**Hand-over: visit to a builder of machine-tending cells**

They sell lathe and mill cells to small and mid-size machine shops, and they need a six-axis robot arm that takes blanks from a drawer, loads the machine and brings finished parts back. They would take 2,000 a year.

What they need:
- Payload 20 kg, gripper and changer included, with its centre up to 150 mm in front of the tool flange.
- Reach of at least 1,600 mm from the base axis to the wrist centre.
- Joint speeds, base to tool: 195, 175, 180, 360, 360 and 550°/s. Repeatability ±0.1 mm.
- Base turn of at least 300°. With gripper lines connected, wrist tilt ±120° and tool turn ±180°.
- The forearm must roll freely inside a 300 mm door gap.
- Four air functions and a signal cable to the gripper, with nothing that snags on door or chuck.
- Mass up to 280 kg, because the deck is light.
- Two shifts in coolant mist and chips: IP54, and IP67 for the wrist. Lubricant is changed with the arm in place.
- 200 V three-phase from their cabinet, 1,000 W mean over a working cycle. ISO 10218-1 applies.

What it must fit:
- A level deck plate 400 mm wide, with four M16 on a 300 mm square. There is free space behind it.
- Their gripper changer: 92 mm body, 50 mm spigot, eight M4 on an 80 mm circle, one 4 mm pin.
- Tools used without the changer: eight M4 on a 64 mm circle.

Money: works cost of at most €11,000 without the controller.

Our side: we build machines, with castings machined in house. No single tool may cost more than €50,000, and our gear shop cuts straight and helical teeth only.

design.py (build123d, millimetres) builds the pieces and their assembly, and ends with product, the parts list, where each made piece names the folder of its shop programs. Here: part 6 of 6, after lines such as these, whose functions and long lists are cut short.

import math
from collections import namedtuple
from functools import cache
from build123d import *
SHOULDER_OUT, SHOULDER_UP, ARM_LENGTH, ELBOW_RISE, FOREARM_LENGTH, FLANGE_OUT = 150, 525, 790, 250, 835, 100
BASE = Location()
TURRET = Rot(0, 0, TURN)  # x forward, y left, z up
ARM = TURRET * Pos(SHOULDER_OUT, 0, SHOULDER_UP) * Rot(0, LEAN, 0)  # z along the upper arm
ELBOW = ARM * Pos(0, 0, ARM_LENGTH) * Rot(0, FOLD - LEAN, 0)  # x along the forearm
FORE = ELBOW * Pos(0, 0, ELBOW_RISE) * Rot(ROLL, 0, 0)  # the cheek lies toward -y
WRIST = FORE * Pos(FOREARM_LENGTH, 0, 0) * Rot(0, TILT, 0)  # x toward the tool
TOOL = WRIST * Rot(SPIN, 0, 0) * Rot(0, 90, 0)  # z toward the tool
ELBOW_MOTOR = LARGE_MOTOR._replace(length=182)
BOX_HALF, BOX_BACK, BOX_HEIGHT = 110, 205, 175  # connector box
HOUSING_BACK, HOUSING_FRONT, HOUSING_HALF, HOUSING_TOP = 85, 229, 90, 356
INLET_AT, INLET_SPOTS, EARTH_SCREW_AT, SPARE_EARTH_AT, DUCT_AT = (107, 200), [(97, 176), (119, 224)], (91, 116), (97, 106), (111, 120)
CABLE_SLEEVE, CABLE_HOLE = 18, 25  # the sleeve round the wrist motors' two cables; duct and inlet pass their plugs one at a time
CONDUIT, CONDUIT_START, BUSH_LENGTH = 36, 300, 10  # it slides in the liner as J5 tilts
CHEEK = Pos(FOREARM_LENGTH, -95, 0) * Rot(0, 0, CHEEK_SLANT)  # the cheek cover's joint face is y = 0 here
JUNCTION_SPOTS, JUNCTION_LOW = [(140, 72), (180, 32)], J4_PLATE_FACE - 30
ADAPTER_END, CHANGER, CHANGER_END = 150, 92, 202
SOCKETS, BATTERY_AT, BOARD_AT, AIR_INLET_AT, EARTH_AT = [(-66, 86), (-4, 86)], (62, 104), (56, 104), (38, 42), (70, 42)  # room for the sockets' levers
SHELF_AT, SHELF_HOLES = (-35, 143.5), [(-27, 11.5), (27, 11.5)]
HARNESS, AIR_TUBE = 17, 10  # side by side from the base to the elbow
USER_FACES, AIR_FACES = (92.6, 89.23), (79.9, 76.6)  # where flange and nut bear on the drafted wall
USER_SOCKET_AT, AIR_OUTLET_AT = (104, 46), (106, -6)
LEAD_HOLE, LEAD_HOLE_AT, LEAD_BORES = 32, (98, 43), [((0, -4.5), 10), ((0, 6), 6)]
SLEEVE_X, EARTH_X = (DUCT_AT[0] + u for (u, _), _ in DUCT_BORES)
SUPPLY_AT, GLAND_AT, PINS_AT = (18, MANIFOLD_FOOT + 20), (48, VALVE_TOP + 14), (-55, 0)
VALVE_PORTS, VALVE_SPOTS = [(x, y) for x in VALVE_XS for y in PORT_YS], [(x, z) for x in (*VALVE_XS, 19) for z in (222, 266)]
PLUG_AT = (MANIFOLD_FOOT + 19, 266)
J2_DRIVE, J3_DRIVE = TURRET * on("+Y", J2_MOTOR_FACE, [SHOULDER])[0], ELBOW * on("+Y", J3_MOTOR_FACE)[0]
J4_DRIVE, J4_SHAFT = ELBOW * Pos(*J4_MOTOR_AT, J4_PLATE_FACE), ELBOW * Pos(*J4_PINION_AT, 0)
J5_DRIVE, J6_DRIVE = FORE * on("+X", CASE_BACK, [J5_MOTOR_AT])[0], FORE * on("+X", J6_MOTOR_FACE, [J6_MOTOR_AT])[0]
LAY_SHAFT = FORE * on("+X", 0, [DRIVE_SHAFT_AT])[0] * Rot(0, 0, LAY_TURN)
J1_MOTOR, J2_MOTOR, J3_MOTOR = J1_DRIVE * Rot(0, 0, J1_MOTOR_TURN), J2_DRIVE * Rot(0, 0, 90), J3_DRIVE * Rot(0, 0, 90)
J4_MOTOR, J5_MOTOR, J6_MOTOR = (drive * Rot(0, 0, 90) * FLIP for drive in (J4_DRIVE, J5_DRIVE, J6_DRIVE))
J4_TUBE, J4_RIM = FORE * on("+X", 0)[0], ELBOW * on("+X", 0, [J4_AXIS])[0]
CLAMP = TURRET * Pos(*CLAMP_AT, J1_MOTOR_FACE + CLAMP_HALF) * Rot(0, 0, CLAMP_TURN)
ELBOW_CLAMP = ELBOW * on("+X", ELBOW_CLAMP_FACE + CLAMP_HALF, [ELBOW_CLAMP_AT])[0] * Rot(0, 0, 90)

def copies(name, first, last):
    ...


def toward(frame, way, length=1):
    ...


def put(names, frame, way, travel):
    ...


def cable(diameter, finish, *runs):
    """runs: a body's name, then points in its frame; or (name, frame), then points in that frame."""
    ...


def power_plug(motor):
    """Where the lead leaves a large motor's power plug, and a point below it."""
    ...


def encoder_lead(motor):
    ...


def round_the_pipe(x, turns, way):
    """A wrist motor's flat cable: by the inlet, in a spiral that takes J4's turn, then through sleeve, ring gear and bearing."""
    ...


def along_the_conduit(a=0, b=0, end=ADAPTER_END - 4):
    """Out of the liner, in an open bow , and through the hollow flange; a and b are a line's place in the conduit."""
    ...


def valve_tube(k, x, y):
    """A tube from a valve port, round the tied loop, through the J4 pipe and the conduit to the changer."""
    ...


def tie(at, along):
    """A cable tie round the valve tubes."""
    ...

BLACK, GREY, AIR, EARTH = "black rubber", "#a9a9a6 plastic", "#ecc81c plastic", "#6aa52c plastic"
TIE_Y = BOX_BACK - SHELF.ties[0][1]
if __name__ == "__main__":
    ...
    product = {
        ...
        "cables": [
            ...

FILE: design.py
            cable(2, BLACK, "base", *[(SHELF_AT[0] + u, TIE_Y, SHELF_AT[1] - v) for u, v in ((0, -1), (-25, -1), (-29, 2), (-27, 13), (-6, 17), (15, 20), (27, 13), (29, 2), (25, -1), (0, -1))]),  # tie
            cable(3, BLACK, "base", (BATTERY_AT[0], 210, 77), (BATTERY_AT[0], 196, 77), (54, 184, 84), (42, 190, 96)),
            *[cable(3, BLACK, "base", (70, 190, 96), (60, 172, 92), (x + 18, 172, 74), (x, BOX_BACK - 7, 68)) for x, _ in SOCKETS],
            *[cable(3, EARTH, "base", (x, BOX_BACK - 7, 52), (x + 14, 180, 54), (38, 180, 58), (66, 186, 46), (EARTH_AT[0], BOX_BACK - 2, EARTH_AT[1])) for x, _ in SOCKETS],
            cable(10, BLACK, "elbow", (132, 32, 52), (112, 32, 40), (98, 34, 8), *[(LEAD_HOLE_AT[0], LEAD_HOLE_AT[1] + 4.5, z) for z in (-48, -70)], (98, 48, -76), (92, 42, -96), (78, 26, -109), (60, -4, -111), (35, -13, -111), (11, -2, -111), ("elbow", J3_MOTOR), *power_plug(ELBOW_MOTOR)[::-1]),
            cable(6, BLACK, "elbow", (132, 44, 52), (104, 44, 40), (86, 40, 6), *[(LEAD_HOLE_AT[0], LEAD_HOLE_AT[1] - 6, z) for z in (-52, -70)], (97, 37, -78), (81, 40, -96), (57, 64, -98), (39, 121, -108), (10, 137, -111), ("elbow", J3_MOTOR), *encoder_lead(ELBOW_MOTOR)[::-1]),
            cable(7, BLACK, "elbow", (146, 36, JUNCTION_LOW), (144, 42, 20), ("elbow", J4_MOTOR), (49, 2, 65), (37, 0, 75)),
            cable(8, BLACK, "elbow", (180, 70, JUNCTION_LOW), (194, 64, 5), (183, 58, -38), (152, 58, -45), (127, 60, -19), (118, 52, 21), (111, 62, 38), (USER_SOCKET_AT[0], USER_FACES[0] - 11, USER_SOCKET_AT[1])),  # its loop lets the cover drop
            cable(3, EARTH, "elbow", (132, 76, 62), (115, 75, 64), (105, 73, 76), (EARTH_X, 70, 100), (EARTH_X, 73, 115), *[(EARTH_X, y, DUCT_AT[1]) for y in (82, 93)],
                  (101, 104, 117), (98, 110, 107), (93, 105, 98), (90, 95, 101), (EARTH_SCREW_AT[0], HOUSING_HALF + 2, EARTH_SCREW_AT[1] - 4)),
            cable(CABLE_SLEEVE, BLACK, "elbow", (132, 62, 50), (120, 62, 57), (SLEEVE_X, 62, 74), (SLEEVE_X, 62, 95), (SLEEVE_X, 69, 113), *[(SLEEVE_X, y, DUCT_AT[1]) for y in (87, 101)],
                  (112, 120, 128), (111, 128, 147), (109, 128, 173), (108, 120, 192), *[(INLET_AT[0], y, INLET_AT[1]) for y in (101, 88, 70)]),
            cable(7, BLACK, *round_the_pipe(94, 8, 0), (300, -39, 16), (350, -44, 38), (420, -50, 48), (490, -70, 47), ("forearm", J5_MOTOR), (34.5, 0, 104), (34.5, 0, 84)),
            cable(7, BLACK, *round_the_pipe(108, 8, 1), (300, -43, -5), (335, -56, 16), ("forearm", J6_MOTOR), (34.5, 0, 112), (34.5, 0, 84)),
            cable(11, GREY, "elbow", (104, 116, 46), (100, 142, 42), (66, 166, 14), (24, 176, 16), (3, 159, 51), (2, 123, 79), (-6, 117, 106), (-17, 135, 124), (-15, 168, 123), (8, 183, 120), (33, 175, 124), (46, 147, 145), (*GLAND_AT, 168), (*GLAND_AT, 182)),
            cable(AIR_TUBE, AIR, "elbow", (82, 98, 11), (76, 128, 24), (48, 156, 46), (14, 156, 84), (14, 126, 130), (*SUPPLY_AT, 166), (*SUPPLY_AT, 184)),
            cable(10, BLACK, "elbow", (-74, *PLUG_AT), (-96, 108, 262), (-120, 96, 228), (-104, 72, 186), (-52, 40, 182), (6, 14, 226), (80, 0, ELBOW_RISE - 14), "forearm", (260, -14, 0), *along_the_conduit(end=CHANGER_END - 10)),
            *[valve_tube(k, x, y) for k, (x, y) in enumerate(VALVE_PORTS)],
            tie((-24, 112, 140), (-1, 0, -2)), tie((-78, 100, 80), (-2, -1, 0)), tie((-84, 62, 138), (2, -2, 3)), tie((-48, 108, 100), (-5, -1, -6)), tie((-42, 30, 186), (9, -5, 10)),
            cable(CONDUIT, BLACK, *along_the_conduit()),
        ],
        # The harness is pulled in before the clamps' upper halves, the split gland and the covers go on, and grease and oil are filled in last, by the pipe plugs; the steps leave both out
        "order": [
            {"put": ["Base-1"]},
            put([*copies("Anchor bolt", 1, 4)], BASE, "+Z", 50),
            put(["J1 stop screw-1"], BASE, "+Z", 40),
            put(["Pipe plug-9"], BASE, "+Y", 25),
            put(["Cable guard-1"], BASE, "+Z", 60),
            put(["Lip seal 44x60x7-1"], BASE, "+Z", 140),
            put(["J1 reducer case-1", "J1 reducer carrier-1", "J1 cycloid disc-1", "J1 cycloid disc-2", *copies("J1 crank", 1, 3)], BASE, "+Z", 100),
            put([*copies("Screw M10x60", 1, 12)], BASE, "+Z", 78),
            {"group": "connector panel", "steps": [
                {"put": ["Connector plate-1"]},
                put([*copies("Standoff", 1, 4)], BASE, "+Y", 20),
                put(["Battery board-1"], BASE, "-Y", 20),
                put([*copies("Screw M3x8", 1, 4)], BASE, "-Y", 19),
                put(["Controller socket-1", "Controller socket-2"], BASE, "+Y", 30),
                put(["Battery box-1"], BASE, "+Y", 30),
                put([*copies("Screw M4x8", 1, 12)], BASE, "+Y", 20),
                put(["Earth screw-1"], BASE, "+Y", 20),
                put(["Earth nut-1"], BASE, "-Y", 15),
                put(["Cable clamp plate-1"], BASE, "-Y", 30),
                put(["Screw M4x6-1", "Screw M4x6-2"], BASE, "-Y", 18),
                put(["Air inlet-1"], BASE, "+Y", 40),
                put(["Nut M16-1"], BASE, "-Y", 25),
            ]},
            put(["@connector panel"], BASE, "+Y", 110),
            put([*copies("Washer screw M6x14", 1, 6)], BASE, "+Y", 28),
            {"group": "centre gear", "steps": [
                {"put": ["Centre gear-1"]},
                put(["Bearing 6809 inner ring-2", "Bearing 6809 outer ring-2"], BASE, "+Z", 20),
                put(["Cable tube-1"], BASE, "+Z", 130),
                put(["Bearing 6809 inner ring-1", "Bearing 6809 outer ring-1"], BASE, "-Z", 30),
                put(["Circlip 45-1"], BASE, "-Z", 20),
            ]},
            {"group": "turret", "steps": [
                {"put": ["Turret-1"]},
                put(["Dowel 10x24-1"], TURRET, "-Z", 20),
                put(["Diamond pin 10x24-1"], TURRET, "-Y", 60),
                put(["J1 stop dog-1"], TURRET, "-Z", 40),
                put(["Screw M12x80-1", "Screw M12x80-2"], TURRET, "+Z", 100),
                put(["@centre gear"], TURRET, "-Z", 60),
                put([*copies("Screw M4x10", 1, 3)], TURRET, "+Z", 24),
                put(["Cable guard-2"], TURRET, "+Z", 30),
            ]},
            put(["@turret"], BASE, "+Z", 130),
            put([*copies("Screw M12x55", 1, 7)], TURRET, "+Z", 75),
            put(["Tie post-1"], TURRET, "+Z", 30),
            put(["Screw M6x14-1"], TURRET, "+Z", 40),
            put(["Pipe plug-10"], TURRET, "+Y", 25),
            put(["Pipe plug-1"], TURRET, "+Y", 25),
            put(["Pipe plug-2"], TURRET, "+Z", 25),
            put(["Harness clamp half-1"], TURRET, "+Z", 40),
            put(["Harness clamp half-2"], TURRET, "+Z", 40),
            put(["Screw M6x40-1", "Screw M6x40-2"], CLAMP, "+Z", 59),
            {"group": "J1 motor", "steps": [
                {"put": ["Large motor housing-1", "Large motor stator-1", "Large motor seal-1", "Large motor rotor-1", "Large motor bearing-1", "Large motor bearing-2", "Large motor brake-1", "Large motor encoder cap-1", "Large motor encoder board-1", "Large motor encoder plug-1"]},
                put(["O-ring 107x2-1"], BASE, "-Z", 40),
                put(["J1 pinion-1"], BASE, "-Z", 40),
            ]},
            put(["@J1 motor"], BASE, "+Z", 340),
            put([*copies("Screw M8x25", 1, 4)], J1_MOTOR, "+Z", 41),
            {"group": "upper arm", "steps": [
                {"put": ["Upper arm-1"]},
                put(["J2 reducer case-1", "J2 reducer carrier-1", "J2 cycloid disc-1", "J2 cycloid disc-2", *copies("J2 crank", 1, 3)], ARM, "+Y", 70),
                put([*copies("Screw M10x60", 13, 24)], ARM, "+Y", 78),
                put(["J3 reducer case-1", "J3 reducer carrier-1", "J3 cycloid disc-1", "J3 cycloid disc-2", *copies("J3 crank", 1, 3)], ARM, "+Y", 90),
                put([*copies("Screw M8x60", 1, 12)], ARM, "+Y", 76),
                put(["J2 stop buffer-1"], ARM, "+Y", 30),
                put(["Screw M12x30-1"], ARM, "+Y", 50),
                put(["Pipe plug-3", "Pipe plug-4"], ARM, "-Y", 25),
                put(["Pipe plug-5", "Pipe plug-6"], ARM, "-Y", 25),
                {"group": "harness cover", "steps": [
                    {"put": ["Harness cover-1"]},
                    put(["Harness grip-1", "Harness grip-2"], ARM, "+Y", 45),
                ]},
                put(["@harness cover"], ARM, "-Y", 30),
                put([*copies("Washer screw M6x14", 7, 10)], ARM, "-Y", 28),
            ]},
            put(["@upper arm"], ARM, "-Y", 120),
            put([*copies("Screw M12x30", 2, 15)], TURRET, "+Y", 53),
            {"group": "J2 motor", "steps": [
                {"put": ["Large motor housing-2", "Large motor stator-2", "Large motor seal-2", "Large motor rotor-2", "Large motor bearing-3", "Large motor bearing-4", "Large motor brake-2", "Large motor encoder cap-2", "Large motor encoder board-2", "Large motor encoder plug-2"]},
                put(["O-ring 107x2-2"], J2_DRIVE, "-Z", 40),
                put(["Input pinion-1"], J2_DRIVE, "-Z", 40),
                put(["Screw M6x90-1"], J2_DRIVE, "-Z", 104),
            ]},
            put(["@J2 motor"], J2_DRIVE, "+Z", 300),
            put([*copies("Screw M8x25", 5, 8)], J2_MOTOR, "+Z", 41),
            {"group": "elbow and forearm", "steps": [
                {"put": ["Elbow housing-1"]},
                put(["Diamond pin 10x24-2"], ELBOW, "-Y", 20),
                put(["Pipe plug-11"], ELBOW, "-Z", 25),
                put(["Pipe plug-12"], ELBOW, "+Z", 25),
                put(["Lip seal 100x120x10-1"], ELBOW, "+X", 140),
                put(["J4 bearing outer ring-1", "J4 bearing inner ring-1"], ELBOW, "-X", 140),
                put([*copies("Screw M6x35", 1, 8)], J4_RIM, "-Z", 49),
                {"group": "forearm", "steps": [
                    {"put": ["Forearm-1"]},
                    put(["Wear sleeve-1"], FORE, "-X", 40),
                ]},
                put(["@forearm"], ELBOW, "+X", 50),
                put(["J4 ring gear-1"], ELBOW, "-X", 120),
                put([*copies("Screw M8x50", 1, 8)], FORE, "-X", 66),
                {"group": "J4 pinion", "steps": [
                    {"put": ["J4 hypoid pinion-1"]},
                    put(["Bearing 7003 inner ring-1", "Bearing 7003 outer ring-1"], ELBOW, "-Z", 100),
                    put(["Bearing 7003 inner ring-2", "Bearing 7003 outer ring-2"], ELBOW, "-Z", 100),
                    put(["J4 spacer-1"], ELBOW, "-Z", 70),
                    put(["J4 outer spacer-1"], ELBOW, "-Z", 70),
                    put(["Bearing 7003 inner ring-3", "Bearing 7003 outer ring-3"], ELBOW, "-Z", 100),
                    put(["Bearing 7003 inner ring-4", "Bearing 7003 outer ring-4"], ELBOW, "-Z", 100),
                ]},
                put(["@J4 pinion"], ELBOW, "-Z", 150),
                put(["J4 retainer-1"], ELBOW, "-Z", 40),
                put([*copies("Washer screw M4x10", 1, 3)], ELBOW, "-Z", 22),
                put(["J4 wheel-1"], ELBOW, "-Z", 40),
                put(["Nut M10-1"], ELBOW, "-Z", 20),
                put(["Dowel 4x12-1", "Diamond pin 4x12-1"], ELBOW, "-Z", 17),
                {"group": "J4 motor plate", "steps": [
                    {"put": ["J4 motor plate-1"]},
                    put(["Motor cover seal-1"], ELBOW, "-Z", 20),
                ]},
                put(["@J4 motor plate"], ELBOW, "-Z", 30),
                put([*copies("Screw M5x16", 1, 4)], ELBOW, "-Z", 29),
                {"group": "J4 motor", "steps": [
                    {"put": ["Small motor housing-1", "Small motor stator-1", "Small motor seal-1", "Small motor rotor-1", "Small motor bearing-1", "Small motor bearing-2", "Small motor brake-1", "Small motor encoder cap-1", "Small motor encoder board-1"]},
                    put(["Motor gear-1"], J4_DRIVE, "+Z", 30),
                ]},
                put(["@J4 motor"], ELBOW, "-Z", 40),
                put([*copies("Screw M4x12", 1, 4)], J4_MOTOR, "+Z", 24),
                put(["Harness junction-1"], ELBOW, "-Z", 30),
                put(["Screw M4x25-1", "Screw M4x25-2"], ELBOW, "-Z", 37),
                put(["Lip seal 140x160x12-1"], ELBOW, "-X", 140),
                {"group": "J4 pipe", "steps": [
                    {"put": ["J4 pipe-1"]},
                    put(["Chamber sleeve-1"], ELBOW, "+X", 160),
                ]},
                put(["@J4 pipe"], ELBOW, "-X", 200),
                put([*copies("Screw M5x50", 1, 3)], FORE, "-X", 70),
                {"group": "liner", "steps": [
                    {"put": ["Forearm liner-1"]},
                    put(["Conduit bush-1"], FORE, "+X", 30),
                ]},
                put(["@liner"], FORE, "+X", 430),
                {"group": "chamber cover", "steps": [
                    {"put": ["Chamber cover-1"]},
                    put(["Lip seal 70x85x8-1"], ELBOW, "-X", 140),
                ]},
                put(["@chamber cover"], ELBOW, "-X", 30),
                put([*copies("Screw M4x16", 1, 8)], ELBOW, "-X", 28),
                put(["Pipe plug-7"], ELBOW, "-Y", 25),
                put(["Sight glass-1", "Sight window-1"], ELBOW, "+Y", 30),
                put(["Inlet plate-1"], ELBOW, "+Y", 30),
                put(["Screw M4x10-4", "Screw M4x10-5"], ELBOW, "+Y", 22),
                put(["Inlet grommet-1"], ELBOW, "+Y", 20),
                put(["Screw M5x8-1", "Screw M5x8-2"], ELBOW, "+Y", 21),
                put(["Duct grommet-1"], ELBOW, "+Y", 20),
                {"group": "wrist", "steps": [
                    {"put": ["Wrist housing-1"]},
                    put(["J5 bearing outer ring-1", "J5 bearing inner ring-1"], FORE, "+Y", 40),
                    put([*copies("Screw M5x18", 1, 7)], FORE, "+Y", 31),
                    {"group": "wrist body", "steps": [
                        {"put": ["Wrist body-1"]},
                        put(["Bearing 32004 cup-1"], WRIST, "-Y", 60),
                        {"group": "bevel pinion", "steps": [
                            {"put": ["J6 bevel pinion-1"]},
                            put(["Bearing 32004 cone-1"], WRIST, "-Y", 60),
                        ]},
                        {"put": ["@bevel pinion"], "path": [toward(WRIST, "+Y", 60), toward(WRIST, "+X", 90)]},
                        put(["Bearing 32004 cone spacer-1", "Bearing 32004 cup spacer-1"], WRIST, "-Y", 60),
                        put(["Bearing 32004 cone-2", "Bearing 32004 cup-2"], WRIST, "-Y", 60),
                        put(["Pipe plug-13"], WRIST, "-Z", 25),
                        put(["Lip seal 55x68x8-1"], WRIST, "-X", 140),
                        {"group": "wrist nose", "steps": [
                            {"put": ["Wrist nose-1"]},
                            put(["J6 bearing outer ring-1", "J6 bearing inner ring-1"], WRIST, "+X", 30),
                            put([*copies("Screw M4x25", 3, 14)], WRIST, "+X", 37),
                            {"group": "tool flange", "steps": [
                                {"put": ["Tool flange-1"]},
                                put(["Diamond pin 4x10-1"], TOOL, "+Z", 15),
                            ]},
                            put(["@tool flange"], WRIST, "+X", 160),
                            put(["J6 bevel ring-1"], WRIST, "-X", 130),
                            put([*copies("Screw M4x40", 1, 8)], TOOL, "+Z", 52),
                        ]},
                        put(["@wrist nose"], WRIST, "+X", 110),
                        put([*copies("Screw M5x20", 1, 8)], WRIST, "+X", 33),
                        put(["Conduit grip-1"], WRIST, "-X", 50),
                    ]},
                    put(["@wrist body"], FORE, "+Y", 70),
                    put(["J5 ring gear-1"], FORE, "-Y", 70),
                    put([*copies("Screw M5x30", 1, 8)], WRIST, "-Y", 43),
                    put(["J6 ring gear-1"], FORE, "-Y", 60),
                    put(["Lock nut KM2-1"], FORE, "-Y", 50),
                    {"group": "J5 pinion", "steps": [
                        {"put": ["J5 hypoid pinion-1"]},
                        put(["Bearing 30202 cone-2", "Bearing 30202 cup-2"], FORE, "-X", 160),
                        put(["Bearing 30202 cone spacer-1", "Bearing 30202 cup spacer-1"], FORE, "-X", 150),
                        put(["Bearing 30202 cone-1", "Bearing 30202 cup-1"], FORE, "-X", 130),
                        put(["Lock nut KM2-2"], FORE, "-X", 120),
                        {"group": "J5 pinion sleeve", "steps": [
                            {"put": ["Pinion sleeve-1"]},
                            put(["Lip seal 14x26x7-1"], FORE, "-X", 30),
                            put(["O-ring 32x1.5-1"], FORE, "-X", 30),
                        ]},
                        put(["@J5 pinion sleeve"], FORE, "-X", 120),
                        put(["Bearing 6001 inner ring-1", "Bearing 6001 outer ring-1"], FORE, "-X", 40),
                    ]},
                    put(["@J5 pinion"], FORE, "-X", 190),
                    {"group": "J6 pinion", "steps": [
                        {"put": ["J6 hypoid pinion-1"]},
                        put(["Bearing 30202 cone-4", "Bearing 30202 cup-4"], FORE, "-X", 160),
                        put(["Bearing 30202 cone spacer-2", "Bearing 30202 cup spacer-2"], FORE, "-X", 150),
                        put(["Bearing 30202 cone-3", "Bearing 30202 cup-3"], FORE, "-X", 130),
                        put(["Lock nut KM2-3"], FORE, "-X", 120),
                        {"group": "J6 pinion sleeve", "steps": [
                            {"put": ["Pinion sleeve-2"]},
                            put(["Lip seal 14x26x7-2"], FORE, "-X", 30),
                            put(["O-ring 32x1.5-2"], FORE, "-X", 30),
                        ]},
                        put(["@J6 pinion sleeve"], FORE, "-X", 120),
                        put(["Bearing 6001 inner ring-2", "Bearing 6001 outer ring-2"], FORE, "-X", 40),
                    ]},
                    put(["@J6 pinion"], FORE, "-X", 190),
                    put(["Pinion retainer-1"], FORE, "-X", 30),
                    put([*copies("Retainer screw", 1, 4)], FORE, "-X", 24),
                    put(["Wrist wheel-1"], FORE, "-X", 30),
                    put(["Nut M8-1"], FORE, "-X", 15),
                    put(["Wrist wheel-2"], FORE, "-X", 30),
                    put(["Nut M8-2"], FORE, "-X", 15),
                    put(["Dowel 4x16-1", "Diamond pin 4x16-1"], FORE, "-X", 21),
                    put(["Dowel 6x16-1", "Diamond pin 6x16-1"], FORE, "-X", 21),
                    {"group": "J5 drive", "steps": [
                        {"put": ["Gear case-1"]},
                        put(["Diamond pin 4x12-2"], FORE, "-X", 17),
                        {"group": "J5 motor", "steps": [
                            {"put": ["Small motor housing-2", "Small motor stator-2", "Small motor seal-2", "Small motor rotor-2", "Small motor bearing-3", "Small motor bearing-4", "Small motor brake-2", "Small motor encoder cap-2", "Small motor encoder board-2"]},
                            put(["Motor gear-2"], J5_DRIVE, "+Z", 30),
                        ]},
                        put(["@J5 motor"], FORE, "-X", 40),
                        put([*copies("Screw M4x12", 5, 8)], J5_MOTOR, "+Z", 24),
                    ]},
                    put(["@J5 drive"], FORE, "-X", 50),
                    put(["Screw M4x35-1", "Screw M4x35-2"], FORE, "-X", 47),
                    {"group": "drive shaft", "steps": [
                        {"put": ["Shaft bracket-1"]},
                        put(["Drive shaft-1"], FORE, "-X", 170),
                        put(["Bearing 6800 inner ring-1", "Bearing 6800 outer ring-1"], FORE, "-X", 40),
                        put(["Bearing 6800 inner ring-2", "Bearing 6800 outer ring-2"], FORE, "+X", 40),
                        {"put": ["Key 3x3x7-1"], "path": [toward(LAY_SHAFT, "+X", 3), toward(LAY_SHAFT, "-Z", 30)]},
                        put(["Key 2x2x6-1"], LAY_SHAFT, "+X", 4),
                        put(["Shaft wheel-1"], FORE, "-X", 30),
                        put(["Motor gear-4"], FORE, "+X", 30),
                        put(["Dowel 4x12-2", "Diamond pin 4x12-3"], FORE, "-X", 17),
                    ]},
                    put(["@drive shaft"], FORE, "-X", 160),
                    put(["Screw M5x50-4", "Screw M5x50-5"], FORE, "-X", 190),
                    put(["J6 motor plate-1"], FORE, "-X", 20),
                    {"group": "J6 motor", "steps": [
                        {"put": ["Small motor housing-3", "Small motor stator-3", "Small motor seal-3", "Small motor rotor-3", "Small motor bearing-5", "Small motor bearing-6", "Small motor brake-3", "Small motor encoder cap-3", "Small motor encoder board-3"]},
                        put(["Motor gear-3"], J6_DRIVE, "+Z", 30),
                    ]},
                    put(["@J6 motor"], FORE, "-X", 40),
                    put([*copies("Screw M4x20", 1, 3)], FORE, "-X", 32),
                    put(["Screw M4x12-9"], FORE, "-X", 24),
                    put(["Cheek cover-1"], FORE, "-Y", 50),
                    put([*copies("Screw M4x10", 6, 12)], FORE * CHEEK, "-Y", 22),
                    put(["Pipe plug-8"], FORE, "+Z", 25),
                ]},
                put(["@wrist"], FORE, "+X", 320),
                {"put": ["Screw M6x35-9", "Screw M6x35-10"], "path": [toward(FORE, "+X", 37), toward(FORE, "-Z", 60)]},
                {"put": ["Screw M6x35-11", "Screw M6x35-12"], "path": [toward(FORE, "+X", 37), toward(FORE, "+Z", 60)]},
                put(["Cover gasket-1"], FORE, "-Y", 50),
                put(["End gasket-1"], FORE, "-Y", 50),
                put(["Forearm cover-1"], FORE, "-Y", 50),
                put([*copies("Screw M4x12", 10, 19)], FORE, "-Y", 24),
                put(["Leak test screw-1"], FORE, "-Y", 18),
                put(["Hatch gasket-1"], FORE, "-Z", 20),
                put(["Hatch-1"], FORE, "-Z", 20),
                put([*copies("Washer screw M4x10", 4, 7)], FORE, "-Z", 22),
                {"group": "motor cover", "steps": [
                    {"put": ["Motor cover-1"]},
                    put(["User socket-1"], ELBOW, "+Y", 40),
                    {"put": ["Lock nut M24-1"], "path": [toward(ELBOW, "-Y", 30), toward(ELBOW, "+Z", 130)]},
                    put(["Air elbow-1"], ELBOW, "+Y", 40),
                    {"put": ["Nut M12x1.5-1"], "path": [toward(ELBOW, "-Y", 30), toward(ELBOW, "+Z", 180)]},
                    put(["Harness gland-1"], ELBOW, "-Y", 30),
                    {"put": ["Lock nut M40-1"], "path": [toward(ELBOW, "+Y", 30), toward(ELBOW, "+Z", 170)]},
                    put(["Lead grommet-1"], ELBOW, "-Z", 20),
                ]},
                put(["@motor cover"], ELBOW, "-Z", 220),
                put(["Washer M6-1"], ELBOW, "+Y", 20),
                put(["Screw M6x12-1"], ELBOW, "+Y", 26),
                put(["Washer M6-2", "Washer M6-3"], ELBOW, "-Y", 20),
                put(["Screw M6x12-2", "Screw M6x12-3"], ELBOW, "-Y", 26),
                put(["Harness clamp half-3"], ELBOW, "+X", 50),
                put(["Harness clamp half-4"], ELBOW, "+X", 40),
                put(["Screw M6x40-3", "Screw M6x40-4"], ELBOW_CLAMP, "+Z", 59),
            ]},

            put(["@elbow and forearm"], ELBOW, "+Y", 60),
            put([*copies("Washer M10", 1, 9)], ELBOW, "+Y", 30),
            put([*copies("Screw M10x30", 1, 9)], ELBOW, "+Y", 48),
            {"group": "J3 motor", "steps": [
                {"put": ["Elbow motor housing-1", "Elbow motor stator-1", "Elbow motor seal-1", "Elbow motor rotor-1", "Elbow motor bearing-1", "Elbow motor bearing-2", "Elbow motor brake-1", "Elbow motor encoder cap-1", "Elbow motor encoder board-1", "Elbow motor encoder plug-1"]},
                put(["O-ring 107x2-3"], J3_DRIVE, "-Z", 40),
                put(["Input pinion-2"], J3_DRIVE, "-Z", 40),
                put(["Screw M6x90-2"], J3_DRIVE, "-Z", 104),
            ]},
            put(["@J3 motor"], J3_DRIVE, "+Z", 300),
            put([*copies("Screw M8x25", 9, 12)], J3_MOTOR, "+Z", 41),
            put(["Valve bracket-1"], ELBOW, "+Y", 30),
            put(["Bracket screw-1", "Bracket screw-2"], ELBOW, "+Y", 26),
            put(["Manifold base-1", *copies("Solenoid valve", 1, 4), "Supply block-1", *copies("Valve fitting", 1, 8), "Supply fitting-1", "Manifold gland-1", "Manifold plug-1"], ELBOW, "+Y", 40),
            put([*copies("Valve screw", 1, 10)], ELBOW, "+Y", 31),
            put([*copies("Manifold screw", 1, 4)], ELBOW, "+Y", 26),
            {"group": "adapter", "steps": [
                {"put": ["Changer adapter-1"]},
                put(["Diamond pin 4x10-2"], TOOL, "+Z", 15),
            ]},
            put(["@adapter"], TOOL, "+Z", 30),
            put([*copies("Screw M4x20", 4, 11)], TOOL, "+Z", 32),
            put(["Changer body-1", "Changer lock-1", "Contact block-1", "Contact pins-1"], TOOL, "+Z", 30),
            put([*copies("Screw M3x8", 5, 8)], TOOL, "+Z", 19),
            put(["Screw M4x16-9", "Screw M4x16-10"], TOOL, "-X", 37),
            put([*copies("Screw M4x25", 15, 22)], TOOL, "+Z", 37),
        ],
        "show": [
            {"move": {"J2": -25, "J3": -22, "J4": -90, "J5": -86}, "seconds": 1.2},
            {"move": {"J1": 45, "J2": -4, "J3": -34, "J4": -90, "J5": -98, "J6": 33}, "seconds": 1.0},
            {"move": {"J1": 45, "J2": -30, "J3": -36, "J4": -90, "J5": -70, "J6": 33}, "seconds": 0.7},
            {"move": {"J1": 175, "J2": -12, "J3": -88, "J4": -180, "J5": -30, "J6": 33}, "seconds": 1.5},
            {"move": {"J1": 175, "J2": -12, "J3": -88, "J4": -180, "J5": -30, "J6": 213}, "seconds": 0.6},
            {"move": {"J1": 0, "J2": 0, "J3": 0, "J4": 0, "J5": 0, "J6": 0}, "seconds": 1.6},
        ],
        "spec": {"grams": 253000, "volts": 200, "watts": 1000, "ip": 54, "mates": [["Tool flange-1", "PCD 64"]]},
    }
